Contractors and mid-sized farms want their existing tractors to follow satellite lines, so that passes neither overlap nor leave gaps. They need a retrofit autosteering kit of two units: a powered steering wheel that replaces the tractor's own, and a roof receiver for satellite, inertial, mobile-data and radio-correction signals. Display and fused harness are supplied separately; both units use CAN.

A mechanic should fit the kit with hand tools. The driver must be able to steer by hand with the power off, overpower the drive, and stop it with one press. The instruments must stay visible. The receiver must come off from above, leaving its roof fixing in place. Most work is small corrections all day, with headland turns lasting seconds.

| Target | Value |
|---|---|
| Volume | 20,000 kits a year |
| Steering torque | 7.5 N m rated, 18 N m peak |
| Speed at rated torque, 12 V | 120 rpm |
| Lasting power | 180 W at most |
| Rim force to overcome peak torque | 110 N at most |
| Driver leaning on the rim | 200 N downward |
| Wheel diameter | 350 to 460 mm |
| Drive's underside to top of rim | 140 mm at most |
| Drive body, without cable plugs | within 105 mm of the axis |
| Receiver with its mounting | 330 x 250 x 100 mm at most |
| Kit mass | 10 kg at most |
| Field shock | 10 g |
| Environment | IP65, -20 to 75 °C |
| Making cost | 500 euros a kit |

It must fit:
- a steering shaft with 7/8 inch, 36-tooth serrations over a 1:16 taper from 21.8 mm, with M18 x 1.5 nut (27 mm wrench) and 34 mm washer
- a fixed column tube of 32 to 46 mm, bare for 60 mm under the drive
- a flat cab roof that may be drilled

# The design

**What the tractor and driver ask**

Rated torque at 120 rpm is 7.5 × 12.6 = 94 W at the shaft. Three loads matter: 18 N m between wheel and column, 200 N down on the rim, and 10 g on everything that hangs from a bearing or bolt.

**1. Turn the wheel without gears**

A 1 N m motor with an 18:1 ring gear would be small. With the power off, though, the driver would spin it at 2,160 rpm for 120 at the wheel, and feel its inertia 324 times over. Gear play would also blur small corrections. A direct motor has neither fault.

Its torque grows with the square of the rotor's radius. I buy a frameless set 150 mm across with a 25 mm stack, rated 9 N m. At half the diameter the stack would be 100 mm. The wheel needs 36 mm above the motor's flange, so only 104 mm is left for the whole motor. The wide, flat motor wins.

At 0.52 N m an ampere, rated torque takes 14.5 A in the windings and peak torque 35 A. Copper loss at rated torque is about 38 W, so the supply gives 94 + 38 = 132 W.

**2. Let the tractor's nut set the bores**

The nut must be tightened from above through the drive. Its washer and wrench need a 37 mm bore in the splined sleeve. The sleeve is 40 mm outside, so the hollow shaft has a 40 mm bore and its bearings are 45 and 50 mm. Only the sleeve changes for another steering shaft.

The thin bearings are chosen for bore. At 10 g the fixed part and bracket, about 3.6 kg, load them with 3.6 × 98 = 353 N, against a rating of 5.6 kN for the smaller one. The upper bearing sits inside the cup-shaped rotor carrier, which saves height. The lower one floats on a wave washer.

**3. Keep the driver's load out of the motor**

The wheel's hub plate and the sleeve are both screwed to the shaft's head. A push on the rim therefore goes through steel into the steering shaft, and the bearings take little of it.

Six M4 screws of class 12.9 at 4.5 N m clamp with about 5.9 kN each. With friction of 0.15 the wheel holds 6 × 5.9 × 0.15 × 36 = 190 N m and the sleeve, at 24 mm radius, 130 N m. A 200 N pull along the rim plus peak torque is 56 N m.

**4. A wheel large enough to overpower**

At the rim's centre line, 190.5 mm out, peak torque is 18 / 0.1905 = 94 N. A 350 mm wheel with the same grip would need 112 N, over the limit. I choose 410 mm.

The frame is a 14 × 1.5 mm tube hoop, three 12 mm rods and a 5 mm plate, welded, with foam over all but the hub. A solid hoop would add 0.9 kg and use up nearly all the mass margin. A cast magnesium frame would need a tool over 400 mm across and a large press; the cost aim rules it out.

With 200 N over one spoke, the rod at the plate's edge carries 200 × 116 = 23 N m, or 137 MPa. S355 yields at 355 MPa.

**5. Hold the motor on any column**

A bored collar fits one tube. Two blocks with 120° vees take 32 to 46 mm. With 6 N m on the M8 nuts beyond their locking drag, the pair grips a 42 mm tube with about 55 N m and a 32 mm tube with 42 N m, against 18 N m. A slotted angle bracket joins them to the motor. Its slots give 6 mm each way; the smallest tube uses 5.8 mm.

**6. Electronics inside the drum**

A separate driver box would add a case, a cable and cost. The driver board instead lies on the end cover, with a silicone pad under its transistors. A sensor board reads a magnet ring under the rotor. Socket and stop button sit in the fixed housing, so no cable twists. Pressing the button cuts the gate drivers' supply.

The leads need slack so that the halves can part by 60 mm for plugging. A moulded guard keeps that slack off the rotor.

**7. A roof receiver that sees the sky and lifts off**

A metal case would block the antennas, and an all-plastic one would give poor threads and shed little heat. So an ASA cover closes on an aluminium base, with a silicone gasket squeezed from 3 to 2.4 mm. A 128 mm antenna plate stands above the main board.

Two mounts carry the base on a steel platform. Their M8 bolts stand outside the cover, 242 mm apart, and undo from above. The platform lies flat on the roof, where no wrench reaches, so its nuts are welded in and their heads lie flush below.

**Making 20,000 a year**

- Housing, end cover, carrier, receiver base and mounts: die-cast A380, with draft. Only seats, ports and threads that need it are machined.
- Shaft and sleeve: forged C45, turned; the shaft's journals are hardened and ground.
- Hub plate, bracket and platform: blanked sheet. Rods and hoop: bent stock.
- Clamp blocks: sawn 6061 bar with a milled vee.
- Hub and receiver covers, badge, guard and light pipes: injection-moulded. Gasket and SIM cover: pressed silicone.
- Bought: motor set, bearings, seals, antennas, connectors, screws.

**Assembly and service**

1. Fit upper bearing, retaining ring, stator and seal to the housing.
2. Pass the shaft down; add key, rotor, circlip and lower bearing from below.
3. Bond in the lead guard; screw in button and socket.
4. Build boards, seal and wave washer into the end cover, plug the leads, close with six screws.
5. Screw on wheel and sleeve; snap on the hub cover.
6. On the tractor, take the hub cover off, tighten the nut, refit the cover and clamp the column.
7. Close the receiver, add its mounts, and bolt it to the platform on the roof.

For service, the bracket comes off first, since it covers two of the six screws that open the motor. The guard's silicone is cut to reach the rotor.

**Check against the brief**

- Volume: the processes suit 20,000 a year; cycle times are still to be worked out.
- Torque: the motor's 9 N m covers 7.5; 18 N m at 35 A is to be tested.
- Speed: to be tested. It needs an estimated 11 V, so a weak battery slows the wheel. Harness drop and hot copper must fit in the 1 V left.
- Lasting power: about 137 W of 180 W with 5 W for the receiver; driver, iron and drag losses must still be summed against the 43 W left. Peaks of a few seconds draw more.
- Rim force: 94 N of 110 N for the motor alone; seals and steering valve may add 2.9 N m, to be measured.
- 200 N on the rim: the rod holds; welds, and loads between spokes, are to be tested.
- Wheel: met, 410 mm.
- Height: met, 124 mm over the finger ridges; the bracket hangs 46 mm down beside the column.
- View of the instruments: to be tested in the cab.
- Body: met, 93 mm at the socket.
- Receiver: met, 294 × 216 × 83 mm.
- Mass: about 9 kg, an estimate to be weighed.
- Shock and IP65: to be tested.
- Temperature: to be tested. The drum has about 0.084 m² of surface; at 10 W/m²K, line-following (8 W) warms it by 10 K, but 38 W by 45 K. Rated torque can't last in 75 °C air, and thermistors cut the current. Even line-following leaves the board at most 5 K to its 90 °C cut-back. This stays open: add cooling surface, or ask the buyer what torque must last; no answer is in.
- Hand steering, stop and removal from above: provided; seal drag is to be tested.
- Hand tools: wrenches and hex keys do all but the roof's holes.
- Shaft: serrations, taper and washer fit; a 27 mm wrench socket under 37 mm outside must still be found and named.
- Roof: the platform lies flat and has four 7 mm holes; the roof screws are still to be chosen.
- Signals: both sockets carry CAN, and the satellite, mobile-data and 2.4 GHz antennas are drawn. The correction radio has only its TNC socket; its antenna must still be chosen. The boards' circuits aren't in the model yet.
- Tube: 46 mm is met, using 2.3 of 6 mm; 32 mm leaves only 0.2 mm of slot, which must be lengthened, and is to be tested on a column.
- Cost: not costed; quotes must be summed against 500 euros. The gearless bought motor, built-in driver, welded wheel frame and changeable sleeve serve it.
- Weak spot: 20 N m on a receiver bolt brings the foot of the mount's post near yield. Its 1.7 mm wall must be thickened or a lower torque set.

design.py (build123d, millimetres) builds the pieces and their assembly, and ends with product, the parts list, where each made piece names the folder of its shop programs. Its other words: bodies: what moves as one, the first standing still; joins: how the copies of a body hold; joints: a tree, each at 0 in the pose drawn; cables: drawn only; order: each copy with the way it comes from, and how far; show: about six seconds of the product at work; stands: false if it is held, hung or bolted down; mounted: what a wall, door or bench holds; beside: lies by the product; part_of: the larger machine; in_place: wound, tied or threaded where it sits; yearly: how many are made in a year; spec: the ratings, loads, sizes and flows of such a product; drives: what moves each axis; tolerances: datums, sizes and fits that matter, by piece. Part 1 of 3:

FILE: design.py
"""Tractor autosteering kit: a direct-drive steering wheel and its GNSS roof receiver."""

import functools
import math

from build123d import *


# ---- Motor: the axis is z, the underside is z = 0
MOTOR_H, MOTOR_R, SEAM, MOTOR_TOP, MOTOR_DRAFT = 87.5, 86, 16, 82, 1
SEAM_GAP = 0.15  # the halves seat on their screw bosses, so the seam stays open
STOCK, CAST_FILLET = 0.5, 0.8  # on the machined faces of die castings, and in their corners
SPIGOT_R, SPIGOT_TOP = 82, 19.5
O_RING_CORD, O_RING_DEPTH, O_RING_WIDTH = 1.5, 1.15, 2.1
CASE_SCREW_R, CASE_SCREW_SEAT, CASE_SCREWS = 78.5, 12, range(0, 360, 60)
MOTOR_PORTS = {"button": (210, 29, 85, 16), "socket": (330, 32, 84.5, 20)}  # angle, height, radius of the seat, thread
PORT_PAD, PORT_RIM = 77.5, 2.5  # flat pads inside the wall give the threads 7 mm; the spot faces' width
RECESS_R, RECESS_Z = 44, 79.5  # the shaft's flange dips into the housing
STATOR_D, STATOR_BORE, STACK, STACK_TOP, END_WINDING = 150, 116, 25, 70.5, 7.5
MAGNET_BORE, MAGNET_OVERHANG, AIR_GAP, SLOTS, POLES = 98, 2, 0.6, 36, 42
COIL_OUTER, COIL_INNER, LEAD_LENGTH, HALL_PINS, STATOR_TURN = 72, 59.3, 3, 2.5, 255  # the leads come down a third of a turn from their plugs, for slack
BOND, BEARING_PRESS = 0.03, 0.016  # glue line, a side; an m5 seat, on the diameter
UPPER_BEARING, LOWER_BEARING = (50, 65, 7), (45, 58, 7)  # 61810 and 61809: bore, outside, width
UPPER_SEAL, LOWER_SEAL = (55, 72, 8), (45, 62, 8)  # DIN 3760
UPPER_BEARING_Z, LOWER_BEARING_Z, BOSS_END, WAVE_HEIGHT = 62, 13.3, 56, 2.8
SEAL_DEPTH, SPIRAL_T, SPIRAL_GROOVE_R = 8.3, 1.25, 34
SHAFT_BORE, SHAFT_END, FLANGE_R, FLANGE_Z, PILOT_R, PILOT_TOP = 40, 1, 42, 80.5, 29, 90
CIRCLIP_Z, CIRCLIP_T, CIRCLIP_GROOVE_R = 34, 2, 23.5  # DIN 471 50 x 2
KEY_W, KEY_L, KEY_Z, KEYSEAT, KEYWAY = 6, 14, 46, 3.5, 2.8  # DIN 6885 A
HUB_END, HUB_R, NOSE_R, NOSE_Z, WEB_Z, LEDGE_R = 36.1, 31, 27.2, 54, 39.2, 52  # rotor carrier
ENCODER_R, ENCODER_T, SENSOR_R = 38, 3, 38.5  # under the ring's edge a field of 58 mT turns in the sensor's plane
WHEEL_SCREW_R, SLEEVE_SCREW_R, FLANGE_SCREWS = 36, 24, range(0, 360, 60)  # M4 12.9 at 4.5 N m: the wheel grips with 190 N m, the sleeve with 130
SLEEVE_FLANGE_R, SLEEVE_FLANGE_T, SLEEVE_END, SLEEVE_BORE, NUT_SEAT = 28.5, 5, 15, 37, 48  # the bore takes an M18 x 1.5 nut, its 34 mm washer and a 27 mm socket wrench
SPLINE_TEETH, SPLINE_ROOT_R, SPLINE_TIP_R = 36, 11.15, 10.3  # 7/8 inch x 36 serrations of the steering shaft
CONE_D, CONE_TAPER, CONE_TOP, CONE_ENTRY = 21.8, 1 / 16, 36, 2  # the 1:16 taper under them, on which the nut draws the sleeve tight
FLOOR_T, PCB_T = 3, 1.6
DRIVER_Z, DRIVER_INNER, DRIVER_OUTER, DRIVER_GAP = 10, 37, 71, (56, 124)
DRIVER_SCREW_R, DRIVER_SCREWS = 66, (48, 132, 210, 252, 288, 330)
PHASES, PHASE_R = (234, 270, 306), 65.5  # the half bridges and their plugs
DRIVER_PLUGS = {"power": (60.8, 2), "can": (64, 149), "hall": (45, 134), "encoder": (64, 170), "stop": (64, 193)}  # radius, angle
INLET_PITCH = 7.2  # XT60
PAD_R, PAD_W, PAD_T, PAD_SQUEEZE, PAD_SPAN = 53, 12, 2, 0.3, (226, 314)
PILLAR_H, SENSOR_Z, SENSOR_POSTS = 15, 32.6, ((-14, 44), (14, 44))
SENSOR_W, SENSOR_Y, SENSOR_PLUG = 38, (32, 53), (0, 49.5)
LAND_FOOT, LAND_W = STACK_TOP - STACK - 1.5, 4.5  # the housing's short lands
GUARD_Z, GUARD_T, GUARD_R, GUARD_BORE_R, GUARD_TOP, GUARD_DRAFT = SENSOR_Z, 2, 57.7, 31.7, 41.5, 0.2  # the lead guard's cup
COLLAR_R, COLLAR_FLARE = 29.3, 5  # its collar passes over the lower bearing
GUARD_GAP, GUARD_NOTCH_Z, GUARD_RELIEF, SHUT_OFF = 1, 38, 26, 3  # but for the plug's notch, its gaps are narrower than the thinnest lead
GUARD_LEGS, GUARD_LEG_R, GUARD_LEG_W, GUARD_FORK, GUARD_PLAY = (30, 150, 270), 80.2, 12, 5, 0.2
BRACKET_SCREWS, BRACKET_CORNERS = ((-20, 64), (20, 64)), (6, 14)
BRACKET_T, BRACKET_R, BRACKET_W, BRACKET_DROP, BRACKET_END, SLOT_TRAVEL, SLOT_Z = 4, 4, 84, 46, 80, 12, -27
COLUMN_D, CLAMP_W, CLAMP_D, CLAMP_H, CLAMP_GAP, CLAMP_Z, CLAMP_BOLT_X = 42, 80, 25, 30, 24, -22.5, 28
VEE_ANGLE, VEE_ROOT = 120, 12  # the seats take column tubes of 32 to 46 mm; 6 N m on the nuts holds 55 N m
CLAMP_BACK = CLAMP_GAP / 2 + CLAMP_D

# ---- Wheel: the middle of the rim is z = 0
WHEEL_D, GRIP_D, SPOKES = 410, 29, (30, 150, 270)
RIM_R = (WHEEL_D - GRIP_D) / 2
RIDGES, RIDGE_PITCH, RIDGE_H = 7, 10.7, 2.8
SPOKE_ROWS = ((95, 13, -31, -8), (112, 13, -28.5, -6.5), (140, 13, -22, 0.5), (166, 13.5, -16, 8), (178, 15.5, -13.5, 11.3), (189, 20, -11.5, 13))  # radius, half width, bottom, top
PLATE_Z, PLATE_T, PLATE_REACH, PLATE_R = -21, 5, 74.5, 69  # three arcs, with a short flat at each spoke
ROD_D, ROD_Z, ROD_START, ROD_KNEE, ROD_BEND_R, TUBE_D, TUBE_WALL = 12, -19, 48, 104, 30, 14, 1.5
ROD_RISE = math.degrees(math.atan2(-ROD_Z, RIM_R - ROD_KNEE))
CAP_R, CAP_WALL, CAP_CROWN, CAP_DOME_R, CAP_EDGE = 85, 2.6, 2.5, 400, -22.5
STUB_END, STUB_BOTTOM = 94.7, -30.5
FORK_T, FORK_BACK, FORK_ROOT, FORK_TIP, FORK_SLIT, STUB_WALL = 2.6, 2, 3, 1.4, 1.1, 1.8
FORK_BARB, BARB_Z, BARB_LAND = 1, ROD_Z - 3.4, 0.7
CAP_RIB_T, CAP_RIB_R, CAP_RIBS = 1.3, 66, [a for a in range(0, 360, 30) if a not in SPOKES]  # they stand on the hub plate, so that a hand can't tip the cover
CAP_STEPS = ((0.6, ((92, 13.5), (36.5, -3, 66), (23, -92))), (1.8, ((92, 6.5), (42, -8, 60), (29.5, -92))))  # depth, edge
BADGE_R, BADGE_TIP, BADGE_Z, BADGE_T = 31, 52, -4.5, 2.4

# ---- Receiver: its arrow points along +y, the skirt's lowest point is z = 0
CASE_W, CASE_L, CASE_H, CASE_WALL, CASE_LEAN = 205, 219, 60, 2.8, 4
SIDE_CORNER, END_CORNER, CASE_BLEND = (99.5, 84), (76, 104.8), 2.2
ROOF_R, FACET_R, FACET_X, FACET_SLOPE, SKIRT_R = 735, 1670, 56, 10.8, 905
PANEL_H, PANEL_R, PANEL = 1, 1040, ((29.5, 87), (56, 32), (95.5, 14))  # flatter than the roof, so its step grows toward the ends
FIELD_DEPTH, FIELD = 0.5, ((36, 37.5, 20), (81, 3))  # the sunk field in each side wall: its upper and lower corner
NOTCH_TOP, NOTCH_HALF, NOTCH_FOOT = 35, 74, 84
LAMPS_Y, LAMP_Z, LAMP_W, LAMP_H, LAMP_X = (-28, 0, 28), 31.3, 7, 4, -71
SEAL_X, SEAL_Y, SEAL_R, SEAL_Z = 82, 84, 18, 26.5  # the gasket's middle line
GASKET_W, GASKET_H, GROOVE_W, GROOVE_DEPTH, RIB_TIP = 2.2, 3, 3.4, 2.4, 1.5
LUG_T, LUG_TIP, GATE_PAD, BASE_WALL, BASE_DRAFT, REAR_WALL = 4, 4.6, 48, 2.5, 2, 5
COVER_SCREWS = (*((x, y) for x in (-83, 83) for y in (-83, 83)), (-90, 20), (90, 20), (0, -92), (0, 92))  # the offset pair keys the cover
REAR_Z, REAR_PORTS = 11.8, {"tnc": (-52, 12.7), "socket": (20, 16), "vent": (50, 12)}  # x, diameter
PITCH = {"button": 1, "socket": 1.5, "vent": 1, "tnc": 0.907}  # M16 x 1, M16 and M20 x 1.5, M12 x 1 and 1/2-28 UNEF
SIM_X, SIM_Z, SIM_POCKET, SIM_DEPTH, SIM_SLOT = -22, 15.4, (25, 10), 3.8, (20, 4)  # the slot leaves less than a card's thickness round the holder
TETHER_L, TETHER_W, TETHER_T, STUD_D, TAB_L = 24, 7, 1.2, 3.5, 10  # the SIM cover's strap, stud and pull tab
MAIN_W, MAIN_L, MAIN_Z, TONGUE_W, TONGUE_END = 152, 112, 14, 17.6, 84
APRON_X, APRON_END = (-35, 6), 76  # the board reaches out from under the GNSS antenna, for the LTE lead's socket
MAIN_SCREWS, MAIN_PILLARS = ([(i * x, j * y) for i in (-1, 1) for j in (-1, 1)] for x, y in ((68, 48), (40, 40)))
MAIN_PLUGS = {"harness": (20, -49), "uhf": (-49, -50), "gnss": (0, 50), "lte": (1, -71), "bluetooth": (63, 29)}
PATCH_Z, STRIP_Z = MAIN_Z + PCB_T + PILLAR_H, 40
BOLT_X = 121
MOUNT_SCREW_X, MOUNT_SCREWS_Y, MOUNT_RIB_T = 71, (-22, 22), 3  # spread across the mounts, so that they take pitching
BLOCK_X, BLOCK_W, BLOCK_TOP, BLOCK_WALL, POST_D, POST_TOP = (105, 145), 30, 6, 3, 20, 15.5
SHOULDER_X, SHOULDER_SLOPE = 135, 35
ARM_W, ARM_TOP, CROSS_L, CROSS_W, POST_SEAT = 23, -1.5, 22, 64, 4.5
PLATFORM_Z, PLATFORM_T, EAR_HOLE, EAR_HOLE_D = -20, 3, (117.5, 64), 7
PLATFORM = ((147, 18, 4), (135, 26, 4), (135, 59, 4), (125, 73, 4), (110, 73, 4), (98, 34, 8))  # one quarter
WELD_NUT_D, WELD_NUT_H, WELD_NUT_PLAY, WELD_NUT_SINK_D = 13, 11, 0.2, 17  # its head lies flush in a 90 degree countersink under the platform

RAKE, DRIVE_HEIGHT = 24, 49.3
DRIVE = Pos(0, 0, DRIVE_HEIGHT) * Rot(RAKE, 0, 0)
WHEEL = DRIVE * Pos(0, 0, MOTOR_H - PLATE_Z)
RECEIVER = WHEEL * Pos(-44, -346, 53) * Rot(0, 0, 50) * Rot(14.5, 0, 0) * Rot(0, 20.5, 0)

UP, DOWN = (Align.CENTER, Align.CENTER, Align.MIN), (Align.CENTER, Align.CENTER, Align.MAX)


def tan(degrees):
    return math.tan(math.radians(degrees))


def polar(radius, degrees):
    return radius * math.cos(math.radians(degrees)), radius * math.sin(math.radians(degrees))


def corners(points):
    """For each corner (x, y) or (x, y, radius) of a closed outline: the point, or its arc's start, middle and end."""
    out = []
    for before, here, after in zip(points[-1:] + points[:-1], points, points[1:] + points[:1]):
        p = Vector(*here[:2])
        if len(here) < 3:
            out.append((p,))
            continue
        a, b = (Vector(*before[:2]) - p).normalized(), (Vector(*after[:2]) - p).normalized()
        half = math.acos(a.dot(b)) / 2
        leg = here[2] / math.tan(half)
        out.append((p + a * leg, p + (a + b).normalized() * here[2] * (1 / math.sin(half) - 1), p + b * leg))
    return out


def outline(*points):
    """The face inside corners (x, y) or (x, y, radius)."""
    ends, edges = corners(points), []
    for here, after in zip(ends, ends[1:] + ends[:1]):
        if len(here) == 3:
            edges.append(Edge.make_three_point_arc(*here))
        edges.append(Edge.make_line(here[-1], after[0]))
    face = Face(Wire(edges))
    return face if face.normal_at().Z > 0 else -face


def section(*points):
    """A half section (radius, z) to revolve about z."""
    return Plane.XZ * outline(*points)


def four_quarters(quarter):
    """An outline that is symmetric both ways, from its corners between +x and +y."""
    half = (*quarter, *((-p[0], *p[1:]) for p in reversed(quarter)))
    return (*half, *((-p[0], -p[1], *p[2:]) for p in half))


def inset(points, by):
    """The corners of an anticlockwise outline, moved inward."""
    out = []
    for before, here, after in zip(points[-1:] + points[:-1], points, points[1:] + points[:1]):
        a, b = (Vector(*here[:2]) - Vector(*before[:2])).normalized(), (Vector(*after[:2]) - Vector(*here[:2])).normalized()
        move = Vector(-a.Y - b.Y, a.X + b.X) * by / (1 + a.dot(b))
        out.append((here[0] + move.X, here[1] + move.Y, *here[2:]))
    return tuple(out)


def drafted(radius, start, end, draft=2):
    """A round boss or core pin that narrows from z = start to z = end."""
    way = math.copysign(1, end - start)
    return Solid.make_cone(radius, radius - abs(end - start) * tan(draft), abs(end - start), Plane((0, 0, start), z_dir=(0, 0, way)))


def boss(radius, floor, top):
    """A cast boss with a fillet at its foot, rooted in the floor."""
    return Solid.revolve(section((0, floor - 1), (radius + 1.5, floor - 1), (radius + 1.5, floor), (radius, floor, 1), (radius - (top - floor) * tan(2), top), (0, top)), 360, Axis.Z)


def inside_corners(part):
    """The sharp edges where two faces meet in a hollow."""
    faces_at, found = {}, []
    for face in part.faces():
        for edge in face.edges():
            faces_at.setdefault(edge, []).append(face)
    for edge, faces in faces_at.items():
        a, b = (face.normal_at(edge @ 0.5) for face in (faces[0], faces[-1]))
        if a.dot(b) < 0.9 and part.is_inside(edge @ 0.5 + (a - b).normalized() * 0.05):
            found.append(edge)
    return found


def drilled(d, depth, tap=None, tap_depth=0):
    """A blind hole from z = 0 down, with its drill point; a thread stands at its major diameter."""
    mouth = ((tap / 2, 0), (tap / 2, -tap_depth), (d / 2, -tap_depth)) if tap else ((d / 2, 0),)
    return Solid.revolve(section((0, 0), *mouth, (d / 2, -depth), (0, -depth - d / 2 * tan(20))), 360, Axis.Z)


def port(name):
    """The seat of the button or the socket; z points out of the housing."""
    angle, z, seat, _ = MOTOR_PORTS[name]
    return Rot(0, 0, angle) * Pos(seat, 0, z) * Rot(0, 90, 0)


TAPPED = {3: (2.5, 7, 3, 5.8), 4: (3.3, 12.5, 4, 10), 5: (4.2, 10.4, 5, 8.9), 6: (5, 13, 6, 10.5)}  # drill, its depth, thread, its depth
CLEARANCE = {3: 3.2, 4: 4.5, 6: 6.6, 8: 9}


# ======== Motor

MOUTH, UPPER_SHOULDER, UPPER_SEAL_FLOOR = SEAM + SEAM_GAP, UPPER_BEARING_Z + UPPER_BEARING[2], RECESS_Z - SEAL_DEPTH
STATOR_R, UPPER_R, UPPER_SEAL_R, HOUSING_NECK_R, SPIRAL_GROOVE_W = STATOR_D / 2 + BOND, UPPER_BEARING[1] / 2, UPPER_SEAL[1] / 2, 30.2, SPIRAL_T + 0.15
# Turned contours, as (radius, z) from the open end inward
STATOR_SEAT = ((SPIGOT_R + O_RING_WIDTH, MOUTH), (SPIGOT_R + O_RING_WIDTH, SEAM + O_RING_DEPTH), (SPIGOT_R + 0.3, SEAM + O_RING_DEPTH), (SPIGOT_R, SEAM + O_RING_DEPTH + 0.3),
               (SPIGOT_R, SPIGOT_TOP), (STATOR_R + 0.4, SPIGOT_TOP), (STATOR_R + 0.4, STACK_TOP - STACK - 1), (STATOR_R, STACK_TOP - STACK), (STATOR_R, STACK_TOP))
UPPER_SEAT = ((UPPER_R + 0.6, BOSS_END), (UPPER_R, BOSS_END + 0.6), (UPPER_R, UPPER_SHOULDER), (HOUSING_NECK_R, UPPER_SHOULDER), (HOUSING_NECK_R, UPPER_SEAL_FLOOR))
UPPER_SEAL_SEAT = ((UPPER_SEAL_R + 0.35, RECESS_Z), (UPPER_SEAL_R, RECESS_Z - 1), (UPPER_SEAL_R, UPPER_SEAL_FLOOR))


@functools.cache
def housing_casting():
    mouth, roof, shoulder, seal_r, bearing_r, seal_floor = MOUTH - STOCK, MOTOR_TOP - FLOOR_T, UPPER_SHOULDER, UPPER_SEAL_R, UPPER_R, UPPER_SEAL_FLOOR
    with BuildPart() as casting:
        revolve(section(
            (MOTOR_R, mouth), (MOTOR_R - (MOTOR_TOP - mouth) * tan(MOTOR_DRAFT), MOTOR_TOP, 5), (RECESS_R + 0.3, MOTOR_TOP), (RECESS_R, RECESS_Z, 0.8),
            (seal_r - 0.3, RECESS_Z), (seal_r - 0.7, seal_floor + STOCK, 0.8), (29.6, seal_floor + STOCK), (29.4, shoulder + 1), (29.6, shoulder - STOCK),
            (bearing_r - 0.8, shoulder - STOCK, 0.8), (bearing_r - 0.3, BOSS_END - STOCK), (37.8, BOSS_END - STOCK, 1), (39, RECESS_Z - FLOOR_T, 2),
            (46, RECESS_Z - FLOOR_T, 1), (47.5, roof, 1), (80.6, roof, 2), (SPIGOT_R - 0.3, mouth)), Axis.Z)
        # Twelve lands carry the stator: six run down to the mouth as screw bosses, six end in its shoulder.
        for turn, foot, width, edge in ((0, SPIGOT_TOP - STOCK, 7.6, ((74.2, roof + 1),)), (30, LAND_FOOT, LAND_W, ((73, roof + 1), (73.2, STACK_TOP - STOCK), (74.3, STACK_TOP - STOCK)))):
            with BuildPart(mode=Mode.PRIVATE) as land:
                root = width / 2 + (roof - foot) * tan(0.8)
                extrude(Plane.YZ * outline((-width / 2, foot), (width / 2, foot), (root, roof + 1), (-root, roof + 1)), MOTOR_R, dir=(1, 0, 0))
                revolve(section((75.3, SEAM), (83, SEAM), (82, roof + 1), *edge), Axis.Z, mode=Mode.INTERSECT)
            with PolarLocations(0, len(CASE_SCREWS), turn):
                add(land.part)
        with BuildPart(mode=Mode.PRIVATE) as pad:
            foot = SPIGOT_TOP - STOCK
            extrude(section((PORT_PAD, foot), (MOTOR_R, foot), (MOTOR_R, roof + 1), (PORT_PAD - (roof - foot) * tan(0.8), roof + 1)), 30, both=True)
            revolve(section((70, SEAM), (83, SEAM), (82, roof + 1), (70, roof + 1)), Axis.Z, mode=Mode.INTERSECT)
        for angle, *_ in MOTOR_PORTS.values():
            add(pad.part, rotation=(0, 0, angle))
        fillet(inside_corners(casting.part), CAST_FILLET)
    return casting.part


def make_motor_housing():
    with BuildPart() as housing:
        add(housing_casting())
        revolve(section((60, 0), (90, 0), (90, MOUTH), *STATOR_SEAT, (60, STACK_TOP)), Axis.Z, mode=Mode.SUBTRACT)
        revolve(section((0, 50), (45, 50), (45, BOSS_END), *UPPER_SEAT, *reversed(UPPER_SEAL_SEAT), (0, RECESS_Z)), Axis.Z, mode=Mode.SUBTRACT)
        with Locations((0, 0, UPPER_BEARING_Z)):  # the retaining ring's groove
            Cylinder(SPIRAL_GROOVE_R, SPIRAL_GROOVE_W, align=DOWN, mode=Mode.SUBTRACT)
        with Locations(*[Pos(*polar(CASE_SCREW_R, a), SPIGOT_TOP) * Rot(180, 0, 0) for a in CASE_SCREWS]):
            add(drilled(*TAPPED[4]), mode=Mode.SUBTRACT)
        for name, (_, _, seat, d) in MOTOR_PORTS.items():
            with Locations(port(name)):  # tapped, and spot-faced for a sealing ring
                Cylinder(d / 2 + PORT_RIM, 3, align=UP, mode=Mode.SUBTRACT)
                Cylinder(d / 2, seat - PORT_PAD + 1, align=DOWN, mode=Mode.SUBTRACT)
    return housing.part


def pad_shape(width):
    """The arc under the power transistors."""
    with BuildSketch() as shape:
        SlotArc(Edge.make_circle(PAD_R, start_angle=PAD_SPAN[0], end_angle=PAD_SPAN[1]), width)
    return shape.face()


LOWER_R, LOWER_SEAL_R, COVER_NECK_R = LOWER_BEARING[1] / 2 + 0.01, LOWER_SEAL[1] / 2, 25.5  # the floating bearing slides
LOWER_SHOULDER, WASHER_Z, PILOT_FIT = LOWER_BEARING_Z + LOWER_BEARING[2], LOWER_BEARING_Z - WAVE_HEIGHT, 0.03
SPIGOT = ((SPIGOT_R - PILOT_FIT - 0.4, SPIGOT_TOP), (SPIGOT_R - PILOT_FIT, SPIGOT_TOP - 0.4), (SPIGOT_R - PILOT_FIT, SEAM))
LOWER_SEAT = ((LOWER_R + 0.6, LOWER_SHOULDER + 1), (LOWER_R, LOWER_SHOULDER + 0.4), (LOWER_R, WASHER_Z), (COVER_NECK_R, WASHER_Z), (COVER_NECK_R, SEAL_DEPTH))
LOWER_SEAL_SEAT = ((LOWER_SEAL_R + 0.35, 0), (LOWER_SEAL_R, 1), (LOWER_SEAL_R, SEAL_DEPTH))
PILLAR_HOLE = (2.5, 9, 3, 7.5)


@functools.cache
def end_cover_casting():
    seal_r, bearing_r, washer_z, boss_top, pad_z = LOWER_SEAL_R, LOWER_R, WASHER_Z, LOWER_SHOULDER + 1, DRIVER_Z - PAD_T + PAD_SQUEEZE
    with BuildPart() as screw_bosses:
        with Locations(*[polar(CASE_SCREW_R, a) for a in CASE_SCREWS]):
            add(drafted(6.6, 1, SPIGOT_TOP + STOCK))
        Cylinder(SPIGOT_R - 0.5, 30, align=UP, mode=Mode.INTERSECT)
    with BuildPart() as casting:
        revolve(section(
            (seal_r - 0.3, 0), (MOTOR_R - 0.5, 0, 2.5), (MOTOR_R, SEAM + STOCK), (SPIGOT_R + 0.6, SEAM + STOCK, 0.8), (SPIGOT_R + 0.4, SPIGOT_TOP + STOCK),
            (80.2, SPIGOT_TOP + STOCK), (79.6, FLOOR_T, 1.5), (35, FLOOR_T, 1.5), (33.5, boss_top + STOCK), (bearing_r - 0.3, boss_top + STOCK),
            (bearing_r - 0.8, washer_z + STOCK, 0.8), (25.1, washer_z + STOCK), (24.9, washer_z - 1), (25.1, SEAL_DEPTH - STOCK), (seal_r - 0.7, SEAL_DEPTH - STOCK, 0.8)), Axis.Z)
        add(screw_bosses.part)
        extrude(Pos(0, 0, 1) * pad_shape(PAD_W + 2), pad_z - 1, dir=(0, 0, 1), taper=5)  # heat ledge, hollow from below
        extrude(pad_shape(PAD_W - 4), pad_z - FLOOR_T, dir=(0, 0, 1), taper=5, mode=Mode.SUBTRACT)
        with Locations(*[polar(DRIVER_SCREW_R, a) for a in DRIVER_SCREWS]):
            add(boss(3.5, FLOOR_T, DRIVER_Z))
        with Locations(*SENSOR_POSTS):
            add(boss(3.8, FLOOR_T, SENSOR_Z - PILLAR_H))
        fillet(inside_corners(casting.part), CAST_FILLET)
        with Locations(*BRACKET_SCREWS):
            add(boss(6.3, FLOOR_T, 17))
            add(drafted(2.2, 0, 12), mode=Mode.SUBTRACT)
        with Locations(*[polar(CASE_SCREW_R, a) for a in CASE_SCREWS]):
            add(drafted(4.2, 0, CASE_SCREW_SEAT), mode=Mode.SUBTRACT)
    return casting.part


def make_end_cover():
    with BuildPart() as cover:
        add(end_cover_casting())
        revolve(section((90, SEAM), (90, 25), (70, 25), (70, SPIGOT_TOP), *SPIGOT), Axis.Z, mode=Mode.SUBTRACT)
        revolve(section((0, 25), (36, 25), (36, LOWER_SHOULDER + 1), *LOWER_SEAT, *reversed(LOWER_SEAL_SEAT), (0, 0)), Axis.Z, mode=Mode.SUBTRACT)
        with Locations(*[polar(CASE_SCREW_R, a) for a in CASE_SCREWS]):
            Cylinder(CLEARANCE[4] / 2, 25, align=UP, mode=Mode.SUBTRACT)
        with Locations(*[(*polar(DRIVER_SCREW_R, a), DRIVER_Z) for a in DRIVER_SCREWS]):
            add(drilled(*TAPPED[3]), mode=Mode.SUBTRACT)
        with Locations(*[(*at, SENSOR_Z - PILLAR_H) for at in SENSOR_POSTS]):
            add(drilled(*PILLAR_HOLE), mode=Mode.SUBTRACT)
        with Locations(*[Pos(*at) * Rot(180, 0, 0) for at in BRACKET_SCREWS]):
            add(drilled(*TAPPED[6]), mode=Mode.SUBTRACT)
    return cover.part


LOWER_JOURNAL_R, UPPER_JOURNAL_R, SEAL_TRACK_R, CIRCLIP_GROOVE_W = (LOWER_BEARING[0] + BEARING_PRESS) / 2, UPPER_BEARING[0] / 2, UPPER_SEAL[0] / 2, CIRCLIP_T + 0.15
SHAFT_SHANK = ((LOWER_JOURNAL_R - 1.4, SHAFT_END), (LOWER_JOURNAL_R, SHAFT_END + 3.7), (LOWER_JOURNAL_R, LOWER_SHOULDER), (UPPER_JOURNAL_R - 0.6, LOWER_SHOULDER),
               (UPPER_JOURNAL_R, LOWER_SHOULDER + 0.6), (UPPER_JOURNAL_R, UPPER_SHOULDER), (SEAL_TRACK_R - 0.8, UPPER_SHOULDER), (SEAL_TRACK_R, UPPER_SHOULDER + 2),
               (SEAL_TRACK_R, FLANGE_Z, 1), (FLANGE_R - 0.5, FLANGE_Z), (FLANGE_R, FLANGE_Z + 0.5))
SHAFT_HEAD = ((PILOT_R - 0.5, PILOT_TOP), (PILOT_R, PILOT_TOP - 0.5), (PILOT_R, MOTOR_H), (FLANGE_R - 0.5, MOTOR_H), (FLANGE_R, MOTOR_H - 0.5))
SHAFT_INSIDE = ((SHAFT_BORE / 2 + 0.5, PILOT_TOP), (SHAFT_BORE / 2, PILOT_TOP - 0.5), (SHAFT_BORE / 2, SHAFT_END))


def make_rotor_shaft():
    with BuildPart() as shaft:
        revolve(section(*SHAFT_SHANK, *reversed(SHAFT_HEAD), *SHAFT_INSIDE), Axis.Z)
        with Locations((0, 0, UPPER_BEARING_Z)):  # the bearing slides over the carrier's seat, and is tight only here
            add(ring(UPPER_BEARING[0] + BEARING_PRESS, SHAFT_BORE, UPPER_BEARING[2]))
        with Locations((0, 0, CIRCLIP_Z + CIRCLIP_T - CIRCLIP_GROOVE_W)):
            add(ring(2 * SEAL_TRACK_R, 2 * CIRCLIP_GROOVE_R, CIRCLIP_GROOVE_W), mode=Mode.SUBTRACT)
        with BuildSketch(Plane.YZ.offset(UPPER_JOURNAL_R - KEYSEAT)):
            with Locations((0, KEY_Z)):
                SlotOverall(KEY_L, KEY_W, rotation=90)
        extrude(amount=KEY_W, mode=Mode.SUBTRACT)
        with Locations(*[(*polar(WHEEL_SCREW_R, a), FLANGE_Z) for a in FLANGE_SCREWS]):
            Cylinder(4 / 2, MOTOR_H - FLANGE_Z, align=UP, mode=Mode.SUBTRACT)
        with Locations(*[(*polar(SLEEVE_SCREW_R, a + 30), PILOT_TOP) for a in FLANGE_SCREWS]):
            add(drilled(*TAPPED[4]), mode=Mode.SUBTRACT)
    return shaft.part


LEDGE_Z, CARRIER_TOP = STACK_TOP - STACK - MAGNET_OVERHANG, STACK_TOP + MAGNET_OVERHANG
CARRIER_BORE_R, CARRIER_R, KEYWAY_W = UPPER_JOURNAL_R + 0.015, MAGNET_BORE / 2 - BOND, KEY_W + 0.02
CARRIER_RIM = ((CARRIER_R - 0.6, CARRIER_TOP), (CARRIER_R, CARRIER_TOP - 0.6), (CARRIER_R, LEDGE_Z), (LEDGE_R, LEDGE_Z))
CARRIER_INSIDE = ((CARRIER_BORE_R + 0.4, UPPER_BEARING_Z), (CARRIER_BORE_R, UPPER_BEARING_Z - 0.4), (CARRIER_BORE_R, HUB_END))
CARRIER_BACK = ((HUB_R - BOND - 0.3, HUB_END), (HUB_R - BOND, HUB_END + 0.3), (HUB_R - BOND, WEB_Z), (LEDGE_R, WEB_Z))


@functools.cache
def carrier_casting():
    bore, rim, ledge, top = UPPER_JOURNAL_R, MAGNET_BORE / 2, LEDGE_Z, CARRIER_TOP
    with BuildPart() as casting:
        revolve(section(
            (bore - 0.8, HUB_END - STOCK), (HUB_R + 0.4, HUB_END - STOCK), (HUB_R + 0.6, WEB_Z - STOCK, 0.8), (LEDGE_R + 0.6, WEB_Z - STOCK), (LEDGE_R + 0.4, ledge + STOCK),
            (rim + 0.8, ledge + STOCK, 0.8), (rim + 0.3, top + STOCK), (rim - 2.7, top + STOCK), (rim - 3.5, WEB_Z + 3.5, 1.5), (HUB_R, WEB_Z + 3.5, 1.5),
            (HUB_R - 0.5, NOSE_Z, 1), (NOSE_R + 0.3, NOSE_Z, 1), (NOSE_R, UPPER_BEARING_Z + STOCK), (bore - 0.2, UPPER_BEARING_Z + STOCK)), Axis.Z)
    return casting.part


def make_rotor_carrier():
    with BuildPart() as carrier:
        add(carrier_casting())
        revolve(section(*CARRIER_BACK, *reversed(CARRIER_RIM), (40, CARRIER_TOP), (40, UPPER_BEARING_Z), *CARRIER_INSIDE), Axis.Z, mode=Mode.INTERSECT)
        Box(UPPER_JOURNAL_R + KEYWAY, KEYWAY_W, MOTOR_H, align=(Align.MIN, Align.CENTER, Align.MIN), mode=Mode.SUBTRACT)
    return carrier.part


SPLINE = [polar(r, (k + f) * 360 / SPLINE_TEETH) for k in range(SPLINE_TEETH) for r, f in ((SPLINE_ROOT_R, -0.08), (SPLINE_ROOT_R, 0.08), (SPLINE_TIP_R, 0.42), (SPLINE_TIP_R, 0.58))]
SLEEVE_R, SLEEVE_TOP = SHAFT_BORE / 2 - PILOT_FIT, PILOT_TOP + SLEEVE_FLANGE_T
SLEEVE_SHANK = ((SLEEVE_R - 1, SLEEVE_END), (SLEEVE_R, SLEEVE_END + 1), (SLEEVE_R, PILOT_TOP), (SLEEVE_FLANGE_R, PILOT_TOP))
SLEEVE_HEAD = ((SLEEVE_FLANGE_R - 0.4, SLEEVE_TOP), (SLEEVE_FLANGE_R, SLEEVE_TOP - 0.4))
SLEEVE_INSIDE = ((SLEEVE_BORE / 2, SLEEVE_TOP), (SLEEVE_BORE / 2, NUT_SEAT, 1))  # the tractor's own washer and nut seat on the floor
CONE_R = (CONE_D + (CONE_TOP - SLEEVE_END - CONE_ENTRY) * CONE_TAPER) / 2
SLEEVE_CONE = ((CONE_R + CONE_ENTRY, SLEEVE_END), (CONE_R, SLEEVE_END + CONE_ENTRY), (CONE_D / 2, CONE_TOP), (CONE_D / 2 - 1, CONE_TOP + 1))  # it ends in the teeth's lead-in


def make_splined_sleeve():
    with BuildPart() as sleeve:
        revolve(section(*reversed(SLEEVE_CONE), *SLEEVE_SHANK, *reversed(SLEEVE_HEAD), *SLEEVE_INSIDE, (SLEEVE_CONE[-1][0], NUT_SEAT)), Axis.Z)
        extrude(outline(*SPLINE), SLEEVE_TOP, mode=Mode.SUBTRACT)
        with Locations(*[(*polar(SLEEVE_SCREW_R, a + 30), PILOT_TOP) for a in FLANGE_SCREWS]):
            Cylinder(CLEARANCE[4] / 2, SLEEVE_FLANGE_T, align=UP, mode=Mode.SUBTRACT)
    return sleeve.part


def make_driver_board():
    with BuildPart() as board:
        with BuildSketch():
            Circle(DRIVER_OUTER)
            Circle(DRIVER_INNER, mode=Mode.SUBTRACT)
            add(outline((0, 0), *(polar(2 * DRIVER_OUTER, a) for a in DRIVER_GAP)), mode=Mode.SUBTRACT)
            with Locations(*[polar(DRIVER_SCREW_R, a) for a in DRIVER_SCREWS]):
                Circle(CLEARANCE[3] / 2, mode=Mode.SUBTRACT)
        extrude(amount=PCB_T)
    return board.part


def make_encoder_board():
    with BuildPart() as board:
        with BuildSketch():
            with Locations((0, sum(SENSOR_Y) / 2)):
                RectangleRounded(SENSOR_W, SENSOR_Y[1] - SENSOR_Y[0], 2)
            with Locations(*SENSOR_POSTS):
                Circle(CLEARANCE[3] / 2, mode=Mode.SUBTRACT)
        extrude(amount=PCB_T)
    return board.part


COLLAR_END, WINDOW_X, WINDOW_Y = LOWER_SEAT[0][1] + GUARD_GAP, SENSOR_W / 2 + GUARD_GAP, SENSOR_Y[0] - GUARD_GAP


def guard_notch():
    """The room under the cup's wall for the encoder board's outer edge and its plug."""
    near, far = SENSOR_PLUG[1] - GUARD_T, GUARD_R + GUARD_T
    roof = Pos(0, 0, GUARD_NOTCH_Z) * outline((-WINDOW_X, near), (WINDOW_X, near), (WINDOW_X, far), (-WINDOW_X, far))
    with BuildPart() as notch:
        extrude(roof, GUARD_Z - GUARD_T - GUARD_NOTCH_Z, taper=-SHUT_OFF)
        fillet(notch.edges().filter_by(Axis.Y).group_by(Axis.Z)[-1], GUARD_T / 2)
    return notch.part


def make_lead_guard():
    """A cup under the rotor, with a collar round the shaft: it keeps the slack leads off all that turns."""
    t, draft, floor, top = GUARD_T, GUARD_DRAFT, GUARD_Z + GUARD_T, LAND_FOOT + GUARD_FORK
    half, slot = GUARD_LEG_W / 2, LAND_W / 2 + GUARD_PLAY
    with BuildPart() as leg:  # it passes under the winding; its fork straddles a short land and stands on the land's foot
        side = ((half, GUARD_Z), (half - draft, top), (slot + 0.8, top), (slot + draft / 2, top - 1), (slot, LAND_FOOT))
        extrude(Plane.YZ * outline(*side, *((-y, z) for y, z in reversed(side))), MOTOR_R, dir=(1, 0, 0))
        revolve(section((GUARD_R - t / 2, GUARD_Z), (GUARD_LEG_R, GUARD_Z), (GUARD_LEG_R - draft, top), (GUARD_LEG_R - t - draft, top),
                        (GUARD_LEG_R - t - 2 * draft, floor, t / 2), (GUARD_R - t / 2, floor)), Axis.Z, mode=Mode.INTERSECT)
    with BuildPart() as guard:
        revolve(section((COLLAR_R + draft, COLLAR_END), (COLLAR_R + t - draft / 2, COLLAR_END), (COLLAR_R + t, GUARD_Z, COLLAR_FLARE),
                        (GUARD_R, GUARD_Z), (GUARD_R - draft, GUARD_TOP), (GUARD_R - t + draft, GUARD_TOP), (GUARD_R - t, floor, t / 2),
                        (GUARD_BORE_R + draft, floor), (GUARD_BORE_R, GUARD_Z, t / 4), (COLLAR_R, GUARD_Z)), Axis.Z)
        for angle in GUARD_LEGS:
            add(leg.part, rotation=(0, 0, angle))
        # The encoder board comes up with the end cover, past a flat on the collar, and closes a window in the floor.
        extrude(Plane.YZ * outline((WINDOW_Y - draft / 2, COLLAR_END), (GUARD_R, COLLAR_END), (GUARD_R, GUARD_Z), (WINDOW_Y, GUARD_Z)), WINDOW_X, both=True, mode=Mode.SUBTRACT)
        side = ((GUARD_RELIEF / 2, UPPER_JOURNAL_R), (GUARD_RELIEF / 2, WINDOW_Y), (WINDOW_X, WINDOW_Y, t), (WINDOW_X, SENSOR_PLUG[1]))
        extrude(Pos(0, 0, GUARD_Z) * outline(*side, *((-p[0], *p[1:]) for p in reversed(side))), 2 * t, taper=-SHUT_OFF, mode=Mode.SUBTRACT)
        add(guard_notch(), mode=Mode.SUBTRACT)
    return guard.part


def make_thermal_pad():
    with BuildPart() as pad:
        extrude(pad_shape(PAD_W), PAD_T, dir=(0, 0, 1))
    return pad.part


def make_torque_bracket():
    t, r, half, y = BRACKET_T, BRACKET_R, BRACKET_W / 2, CLAMP_BACK
    with BuildPart() as bracket:
        extrude(Plane.YZ * outline((y, -BRACKET_DROP), (y + t, -BRACKET_DROP), (y + t, -t, r), (BRACKET_END, -t), (BRACKET_END, 0), (y, 0, r + t)), half, both=True)
        extrude(outline((-half, 0), (half, 0), (half, BRACKET_END, BRACKET_CORNERS[1]), (-half, BRACKET_END, BRACKET_CORNERS[1])), -BRACKET_DROP, mode=Mode.INTERSECT)
        fillet(bracket.edges().filter_by(Axis.Y).group_by(Axis.Z)[0], BRACKET_CORNERS[0])
        with BuildSketch():
            with Locations(*BRACKET_SCREWS):
                SlotCenterToCenter(SLOT_TRAVEL, CLEARANCE[6], rotation=90)
        extrude(amount=-t, mode=Mode.SUBTRACT)
        with BuildSketch(Plane.XZ.offset(-y)):
            with Locations((-CLAMP_BOLT_X, SLOT_Z), (CLAMP_BOLT_X, SLOT_Z)):
                SlotCenterToCenter(SLOT_TRAVEL, CLEARANCE[8], rotation=90)
        extrude(amount=-t, mode=Mode.SUBTRACT)
    return bracket.part


VEE_APEX = COLUMN_D / 2 / math.sin(math.radians(VEE_ANGLE / 2))
VEE = ((-VEE_APEX * tan(VEE_ANGLE / 2), 0), (0, VEE_APEX, VEE_ROOT), (VEE_APEX * tan(VEE_ANGLE / 2), 0))


def make_clamp_block():
    with BuildPart() as block:
        with Locations((0, CLAMP_GAP / 2)):  # as it sits on a 42 mm column tube
            Box(CLAMP_W, CLAMP_D, CLAMP_H, align=(Align.CENTER, Align.MIN, Align.CENTER))
        extrude(outline(*VEE), CLAMP_H, both=True, mode=Mode.SUBTRACT)
        with Locations((-CLAMP_BOLT_X, 0), (CLAMP_BOLT_X, 0)):
            Cylinder(CLEARANCE[8] / 2, 2 * CLAMP_BACK, rotation=(90, 0, 0), mode=Mode.SUBTRACT)
    return block.part


# ======== Wheel

PLATE_BORE, PLATE_SLOT, PLATE_CORNER = 2 * PILOT_R + 0.3, ROD_D + 0.2, PLATE_T / 2
PLATE_THIRD = (*((x, side * PLATE_SLOT / 2, PLATE_CORNER) for x, side in ((PLATE_REACH, -1), (ROD_START - PLATE_CORNER, -1), (ROD_START - PLATE_CORNER, 1), (PLATE_REACH, 1))),
               (PLATE_REACH, PLATE_REACH * tan(60), PLATE_R))  # a rod is welded into each slot
PLATE = tuple((*tuple(Vector(x, y).rotate(Axis.Z, a))[:2], r) for a in SPOKES for x, y, r in PLATE_THIRD)


def make_hub_plate():
    with BuildPart() as plate:
        with BuildSketch():
            add(outline(*PLATE))
            Circle(PLATE_BORE / 2, mode=Mode.SUBTRACT)
            with Locations(*[polar(WHEEL_SCREW_R, a) for a in FLANGE_SCREWS]):
                Circle(CLEARANCE[4] / 2, mode=Mode.SUBTRACT)
        extrude(amount=PLATE_T)
    return plate.part


ROD_SLOPE = math.hypot(RIM_R - ROD_KNEE, ROD_Z) - TUBE_D / 2 - 0.15  # from the knee to the rim tube


def spoke_rod(slope):
    run, rise = polar(slope, ROD_RISE)
    with BuildPart() as rod:
        with BuildLine():
            FilletPolyline((ROD_START, 0, ROD_Z), (ROD_KNEE, 0, ROD_Z), (ROD_KNEE + run, 0, ROD_Z + rise), radius=ROD_BEND_R)
        with BuildSketch(Plane((ROD_START, 0, ROD_Z), x_dir=(0, 0, 1), z_dir=(1, 0, 0))):
            Circle(ROD_D / 2)
        sweep()
    return rod.part


def make_spoke_rod():
    return spoke_rod(ROD_SLOPE)


def make_rim_tube():
    with BuildPart() as tube:
        with BuildSketch(Plane.XZ):
            with Locations((RIM_R, 0)):
                Circle(TUBE_D / 2)
                Circle(TUBE_D / 2 - TUBE_WALL, mode=Mode.SUBTRACT)
        revolve(axis=Axis.Z)
    return tube.part


def grip_section(angle, swell=0):
    """The rim's section; a finger ridge swells it inward and down."""
    inward, down = polar(swell / 2, 30)
    return Wire(Edge.make_circle((GRIP_D + swell) / 2, Plane((*polar(RIM_R - inward, angle), -down), x_dir=(0, 0, -1), z_dir=(*polar(1, angle + 90), 0))))


def spoke_section(x, half, bottom, top):
    with BuildSketch(Plane.YZ.offset(x)) as shape:
        with BuildLine():
            ThreePointArc((half - 1.4, bottom), (half, (bottom + top) / 2), (half - 1.4, top))
            ThreePointArc((1.4 - half, top), (-half, (bottom + top) / 2), (1.4 - half, bottom))
            Line((half - 1.4, top), (1.4 - half, top))
            Line((1.4 - half, bottom), (half - 1.4, bottom))
        make_face()
        fillet(shape.vertices(), 3)
    return shape.sketch


@functools.cache
def grip_skin():
    smooth = 120 - RIDGES * RIDGE_PITCH  # the stretch at a spoke
    plain = Solid.revolve(Face(grip_section(-smooth / 2)), smooth, Axis.Z)
    ridge = Solid.make_loft([grip_section(k * RIDGE_PITCH / 6, RIDGE_H * math.sin(k * math.pi / 6) ** 2) for k in range(7)])
    third = [plain, *(Rot(0, 0, smooth / 2 + k * RIDGE_PITCH) * ridge for k in range(RIDGES))]
    with BuildPart() as skin:
        add(Solid(Shell([Rot(0, 0, a) * face for a in SPOKES for stretch in third for face in stretch.faces() if face.geom_type != GeomType.PLANE])))
        for angle in SPOKES:
            loft([Rot(0, 0, angle) * spoke_section(*row) for row in SPOKE_ROWS])
    return skin.part


@functools.cache
def wheel_frame():
    """Rim tube and rods as they lie in the foam, with the welds between them."""
    with BuildPart() as frame:
        with BuildSketch(Plane((RIM_R, 0, 0), x_dir=(-1, 0, 0), z_dir=(0, 1, 0))):
            Circle(TUBE_D / 2)
        revolve(axis=Axis.Z)
        for angle in SPOKES:
            add(spoke_rod(ROD_SLOPE + TUBE_D / 2), rotation=(0, 0, angle))
    return frame.part


def make_wheel_grip():
    with BuildPart() as grip:  # integral-skin polyurethane; the grain is etched in the mould
        add(grip_skin())
        add(wheel_frame(), mode=Mode.SUBTRACT)
    return grip.part


def teardrop(radius, tip):
    x, y = polar(radius, -math.degrees(math.asin(radius / tip)))
    return Face(Wire([Edge.make_line((0, -tip), (x, y)), Edge.make_three_point_arc((x, y), (0, radius), (-x, y)), Edge.make_line((-x, y), (0, -tip))]))


def cap_dome(drop):
    """All that lies under the hub cover's crown, lowered by drop."""
    return Pos(0, 0, CAP_CROWN - drop - CAP_DOME_R) * Rot(0, 90, 0) * Solid.make_sphere(CAP_DOME_R)


def cap_parting():
    """All that lies under the hub cover's lower edge, which dips at the stubs."""
    return Solid.revolve(section((0, CAP_EDGE), (CAP_R + 0.6, CAP_EDGE), (CAP_R + 4, STUB_BOTTOM), (200, STUB_BOTTOM), (200, -70), (0, -70)), 360, Axis.Z)


def stub_section(x, top, wall):
    wide, narrow = (half - min(wall, STUB_WALL) for half in (13.4, 12.2))
    return Plane.YZ.offset(x) * outline((-wide, -36), (wide, -36), (narrow, top - wall, 3.4 - wall), (-narrow, top - wall, 3.4 - wall))


def cap_blank(wall, drop=0):
    """Skirt, bevel and dome; lowered by drop, they run out in the skirt."""
    r = CAP_R - wall + drop / 6
    with BuildPart() as blank:
        revolve(section((0, -36 - drop), (r + 0.5, -36 - drop), (r - 0.4, -12.5 - wall / 3 - drop, 4 - wall), (r - 13 - wall * 0.4, 4 - drop), (0, 4 - drop)), Axis.Z)
        add(cap_dome(wall + drop), mode=Mode.INTERSECT)
    return blank.part


def cap_body(wall):
    """The hub cover's outside, or with a wall the room inside it."""
    with BuildPart() as body:
        add(cap_blank(wall))
        for depth, edge in CAP_STEPS[bool(wall):]:  # the two lower flanks are stepped down, over the bevel too
            with BuildPart(mode=Mode.PRIVATE) as flanks:
                for side in (-1, 1):
                    extrude(outline(*((side * (p[0] - 2 * wall), p[1] - 2 * wall, *p[2:]) for p in edge), (side * 100, -100)), 20, both=True)
                add(cap_blank(wall, depth), mode=Mode.SUBTRACT)
            add(flanks.part, mode=Mode.SUBTRACT)
        dish = Pos(0, 0, 2.4 - wall) * Rot(3.5, 0, 0) * teardrop(45 + wall, 80 + wall)
        loft([Pos(0, 0, BADGE_Z - wall) * teardrop(BADGE_R + 0.6 + wall / 2, BADGE_TIP + 1 + wall), dish, Pos(0, 0, 8) * teardrop(46 + wall, 81 + wall)], ruled=True, mode=Mode.SUBTRACT)
        for angle in SPOKES:
            end = STUB_END - FORK_T * wall / CAP_WALL
            lean = Pos(end, 0, STUB_BOTTOM) * Rot(0, -0.8 * bool(wall), 0) * Pos(-end, 0, -STUB_BOTTOM)
            loft([Rot(0, 0, angle) * stub_section(73, -4.8, wall), Rot(0, 0, angle) * lean * stub_section(end, -8, wall)], ruled=True)
    return body.part


def slide_way(angle):
    """The mould's slide for a stub draws along the nearest of x and y."""
    return 90 * round(angle / 90)


def fork_window(angle, reach):
    """The opening in a stub's end wall: it leaves a saddle on the spoke rod and two tapered, barbed arms that snap round it."""
    skew, top = slide_way(angle) - angle, ROD_Z + ROD_D / 2
    r = ROD_D / 2 + FORK_T / 2 * abs(tan(skew))
    back, tip, root = r + 0.1 + FORK_BACK, r + 0.1 + FORK_TIP, top + 2.2
    half = ((3, top), (3, root), (back - FORK_ROOT, root, 1.2), (r + 0.1, ROD_Z), (r + 0.1, ROD_Z - 1.6), (r - FORK_BARB, BARB_Z), (r - FORK_BARB, BARB_Z - BARB_LAND),
            (r + 0.3, ROD_Z - 8), (tip, ROD_Z - 8), (back, root, 0.5), (back + FORK_SLIT, root, 0.5), (back + FORK_SLIT, STUB_BOTTOM - 2))
    way, sunk = Vector(*polar(1, skew)), FORK_T / 2 + 0.6
    window = Pos(STUB_END - FORK_T / 2 - sunk, -sunk * tan(skew)) * (Plane.YZ * outline(*half, *((-p[0], *p[1:]) for p in reversed(half))))
    return Rot(0, 0, angle) * Solid.extrude(window, way * reach)


def make_hub_cover():
    with BuildPart() as room:
        add(cap_body(CAP_WALL))
        with BuildSketch(Plane.XY.offset(PLATE_Z + PLATE_T)):
            with Locations(*[Rot(0, 0, a) * Pos(CAP_RIB_R, 0) for a in CAP_RIBS]):
                Rectangle(CAP_R - CAP_RIB_R, CAP_RIB_T, align=(Align.MIN, Align.CENTER))
        extrude(amount=CAP_CROWN - PLATE_Z, taper=-0.8, mode=Mode.SUBTRACT)
    with BuildPart() as cover:
        add(cap_body(0))
        add(room.part, mode=Mode.SUBTRACT)
        add(cap_parting(), mode=Mode.SUBTRACT)
        for angle in SPOKES:
            add(fork_window(angle, 5), mode=Mode.SUBTRACT)
    return cover.part


def make_badge():
    with BuildPart() as badge:
        loft([teardrop(BADGE_R, BADGE_TIP), Pos(0, 0, BADGE_T) * teardrop(BADGE_R - 0.3, BADGE_TIP - 0.5)], ruled=True)
        extrude(Pos(0, 0, BADGE_T) * teardrop(BADGE_R - 3, BADGE_TIP - 5), -0.5, mode=Mode.SUBTRACT)  # the field inside the raised border
        fillet(inside_corners(badge.part), 0.3)
    return badge.part


# ======== Receiver

def case_plan(by, z):
    """The cover's outline at height z, moved inward."""
    by += z * tan(CASE_LEAN)
    _, a, b, _ = inset(((CASE_W / 2 + 3, 0), SIDE_CORNER, END_CORNER, (0, CASE_L / 2 + 4.7)), by)
    edges = []
    for s in (1, -1):
        edges += [Edge.make_three_point_arc((s * a[0], -s * a[1], z), (s * (CASE_W / 2 + FIELD_DEPTH - by), 0, z), (s * a[0], s * a[1], z)), Edge.make_line((s * a[0], s * a[1], z), (s * b[0], s * b[1], z)),
                  Edge.make_three_point_arc((s * b[0], s * b[1], z), (0, s * (CASE_L / 2 - by), z), (-s * b[0], s * b[1], z)), Edge.make_line((-s * b[0], s * b[1], z), (-s * a[0], s * a[1], z))]
    return Face(Wire(edges))


def vault(radius, reach=170):
    """All that lies under an arc across y whose middle is at z = 0; a negative radius curves it upward."""
    sag = math.copysign(abs(radius) - math.sqrt(radius ** 2 - reach ** 2), radius)
    with BuildPart() as body:
        with BuildSketch(Plane.YZ):
            with BuildLine():
                ThreePointArc((-reach, -sag), (0, 0), (reach, -sag))
                Polyline((reach, -sag), (reach, -150), (-reach, -150), (-reach, -sag))
            make_face()
        extrude(amount=260, both=True)
    return body.part


def roofed(prism, drop, radius=ROOF_R):
    """The prism, topped by the roof's middle vault and its two side facets."""
    crown = CASE_H - PANEL_H - drop
    with BuildPart() as body:
        add(prism)
        add(Pos(0, 0, crown) * vault(radius), mode=Mode.INTERSECT)
        for side in (-1, 1):
            add(Pos(side * FACET_X, 0, crown + 0.1) * Rot(0, side * FACET_SLOPE, 0) * vault(FACET_R), mode=Mode.INTERSECT)
    return body.part

def case_walls(by):
    return Solid.make_loft([case_plan(by, z).outer_wire() for z in (-3, CASE_H + 3)], ruled=True)


def roof_panel(by):
    plan = four_quarters([(*p, 2.5) for p in reversed(PANEL)])
    return roofed(Solid.make_loft([(Pos(0, 0, z) * outline(*inset(plan, by + (z - 54) * tan(20)))).outer_wire() for z in (45, CASE_H + 1)], ruled=True), by - PANEL_H, PANEL_R)


def rear_notch(reach=30):
    """The opening in the skirt for the plugs; it passes behind the rear screw boss."""
    notch = Solid.extrude(Plane.XZ.offset(92) * outline((-NOTCH_FOOT - 2, -7), (NOTCH_FOOT + 2, -7), (NOTCH_HALF, NOTCH_TOP, 6), (-NOTCH_HALF, NOTCH_TOP, 6)), (0, -reach, 0))
    return notch - Pos(0, -92, SEAL_Z - 0.5) * Solid.make_cylinder(4.2, CASE_H)


def seal_line(out, z):
    """The gasket's middle line at height z, moved outward."""
    return Pos(0, 0, z) * outline(*four_quarters([(SEAL_X + out, SEAL_Y + out, SEAL_R + out)]))


def lamp_window(play=0):
    with BuildSketch(Plane.YZ) as window:
        SlotOverall(LAMP_W - play, LAMP_H - play)
    return window.sketch.face()


def lamp_bore(y):
    """The way of a light pipe through both walls; it widens outward."""
    return Solid.make_loft([(Pos(x, y, LAMP_Z) * lamp_window(play)).outer_wire() for x, play in ((3 - SEAL_X, 0.05), (-CASE_W / 2 - 6, -0.55))], ruled=True)


def side_field(side, reach=20):
    """All that lies outside the floor of a side wall's sunk field."""
    (y, z, r), (foot_y, foot_z) = FIELD
    with BuildPart() as field:
        extrude(Plane.YZ.offset(side * (SEAL_X + 10)) * outline((-foot_y, -2), (foot_y, -2), (foot_y, foot_z), (y, z, r), (-y, z, r), (-foot_y, foot_z)), reach, dir=(side, 0, 0))
        add(case_walls(FIELD_DEPTH), mode=Mode.SUBTRACT)
    return field.part


def make_receiver_cover():
    with BuildPart() as room:
        add(roofed(case_walls(CASE_WALL), CASE_WALL))
        add(roof_panel(CASE_WALL))
        with BuildPart(mode=Mode.SUBTRACT):  # the inner wall that presses on the gasket, and the screw bosses
            extrude(seal_line(RIB_TIP / 2, SEAL_Z), CASE_H - SEAL_Z, taper=-0.55)
            extrude(seal_line(-RIB_TIP / 2, SEAL_Z), CASE_H - SEAL_Z, taper=0.55, mode=Mode.SUBTRACT)
            with Locations(*COVER_SCREWS):
                add(drafted(3.8, CASE_H, SEAL_Z, 0.55))
                add(drafted(1.4, SEAL_Z, CASE_H, 0.55), mode=Mode.SUBTRACT)
    with BuildPart() as cover:
        add(roofed(case_walls(0), 0))
        fillet([e for e in cover.edges() if e.center().Z > 10 and case_walls(0).faces().sort_by_distance(e @ 0.5)[0].distance_to(e @ 0.5) < 0.01], CASE_BLEND)
        add(roof_panel(0))
        add(room.part, mode=Mode.SUBTRACT)
        add(vault(-SKIRT_R), mode=Mode.SUBTRACT)
        add(rear_notch(), mode=Mode.SUBTRACT)
        add([side_field(-1), side_field(1)], mode=Mode.SUBTRACT)
        for y in LAMPS_Y:
            add(lamp_bore(y), mode=Mode.SUBTRACT)
        with BuildPart(mode=Mode.SUBTRACT):  # the arrow that points to the tractor's front
            extrude(outline((-5, 92), (5, 92), (0, 100)), CASE_H)
            add(Pos(0, 0, CASE_H - PANEL_H - 0.4) * vault(ROOF_R), mode=Mode.SUBTRACT)
    return cover.part


REAR_FACE = SEAL_Y - 3.7 + REAR_WALL  # at the height of the sockets


def rear_seat(x, z):
    """A place on the base's rear wall; z points outward."""
    return Pos(x, (REAR_Z - z) * tan(BASE_DRAFT) - REAR_FACE, z) * Rot(90 + BASE_DRAFT, 0, 0)


def rear_port(name):
    return rear_seat(REAR_PORTS[name][0], REAR_Z)


SIM_SEAT, MOUNT_SCREWS = rear_seat(SIM_X, SIM_Z), [(side * MOUNT_SCREW_X, y) for side in (-1, 1) for y in MOUNT_SCREWS_Y]


@functools.cache
def base_casting():
    under = SEAL_Z - LUG_T
    inner = REAR_FACE - REAR_WALL - SEAL_Y + (SEAL_Z - REAR_Z) * tan(BASE_DRAFT)
    with BuildPart() as casting:
        extrude(seal_line(inner + BASE_WALL, SEAL_Z), -SEAL_Z, taper=BASE_DRAFT)
        fillet(casting.faces().sort_by(Axis.Z)[0].edges(), 2)
        rear = SEAL_Y + inner + REAR_WALL
        extrude(Pos(0, 0, SEAL_Z) * outline((-62, -rear, 2), (62, -rear, 2), (64, -76), (-64, -76)), -SEAL_Z, taper=BASE_DRAFT)
        extrude(seal_line(3.8, SEAL_Z), -LUG_T, taper=BASE_DRAFT)
        for x, y in COVER_SCREWS:
            angle = math.degrees(math.atan2(y, x)) if abs(y) > 20 else 90 - math.copysign(90, x)
            half = 4.4 + (GATE_PAD / 2 if angle == 90 else 0)  # the front lug is wide, to take the gate
            extrude(Pos(x, y, SEAL_Z) * Rot(0, 0, angle) * outline((-9, -half - 1.6), (LUG_TIP, -half, 4), (LUG_TIP, half, 4), (-9, half + 1.6)), -LUG_T, taper=BASE_DRAFT)
        with BuildPart(mode=Mode.SUBTRACT) as room:
            extrude(seal_line(inner, SEAL_Z), BASE_WALL - SEAL_Z, taper=BASE_DRAFT)
            fillet(room.faces().sort_by(Axis.Z)[0].edges(), 1)
        with BuildPart(mode=Mode.SUBTRACT) as groove:
            extrude(seal_line(GROOVE_W / 2, SEAL_Z), -GROOVE_DEPTH, taper=4)
            extrude(seal_line(-GROOVE_W / 2, SEAL_Z), -GROOVE_DEPTH, taper=-4, mode=Mode.SUBTRACT)
            fillet(groove.faces().sort_by(Axis.Z)[0].edges(), 0.5)
        with Locations(*MAIN_SCREWS, *MAIN_PILLARS):
            add(boss(3.7, BASE_WALL, MAIN_Z))
        with Locations(*MOUNT_SCREWS):
            add(drafted(5, 1, MAIN_Z - 1))
        with BuildSketch(Plane.XY.offset(1)):  # a rib ties each of these bosses to the side wall
            with Locations(*[Pos(x, y) * Rot(0, 0, 90 - math.copysign(90, x)) for x, y in MOUNT_SCREWS]):
                Rectangle(SEAL_X + inner + BASE_WALL / 4 - MOUNT_SCREW_X, MOUNT_RIB_T, align=(Align.MIN, Align.CENTER))
        extrude(amount=MAIN_Z - 4, taper=BASE_DRAFT)
        fillet(inside_corners(casting.part), CAST_FILLET)
        with Locations(*MOUNT_SCREWS):
            add(drafted(1.85, 0, 9.5), mode=Mode.SUBTRACT)
        with Locations(*COVER_SCREWS):
            add(drafted(2.1, under, SEAL_Z), mode=Mode.SUBTRACT)
    return casting.part


def make_receiver_base():
    with BuildPart() as base:
        add(base_casting())
        with Locations(*[(*at, MAIN_Z) for at in MAIN_SCREWS + MAIN_PILLARS]):
            add(drilled(*TAPPED[3]), mode=Mode.SUBTRACT)
        with Locations(*[Pos(*at) * Rot(180, 0, 0) for at in MOUNT_SCREWS]):
            add(drilled(*TAPPED[5]), mode=Mode.SUBTRACT)
        for name, (_, d) in REAR_PORTS.items():
            with Locations(rear_port(name)):
                Cylinder(d / 2, 2 * REAR_WALL + 1, mode=Mode.SUBTRACT)
        for size, depth in ((SIM_POCKET, SIM_DEPTH), (SIM_SLOT, REAR_WALL + 0.5)):
            with BuildSketch(SIM_SEAT):
                SlotOverall(*size)
            extrude(amount=depth, both=True, mode=Mode.SUBTRACT)
        with Locations(SIM_SEAT * Pos(TETHER_L, 0)):
            Cylinder(STUD_D / 2, 2 * REAR_WALL + 1, mode=Mode.SUBTRACT)
    return base.part


def make_gasket():
    with BuildPart() as gasket:  # drawn free; the cover's inner wall squeezes it by a fifth
        extrude(seal_line(GASKET_W / 2, 0), GASKET_H)
        extrude(seal_line(-GASKET_W / 2, 0), GASKET_H, mode=Mode.SUBTRACT)
        fillet(gasket.edges().group_by(Axis.Z)[0] + gasket.edges().group_by(Axis.Z)[-1], 0.5)
    return gasket.part
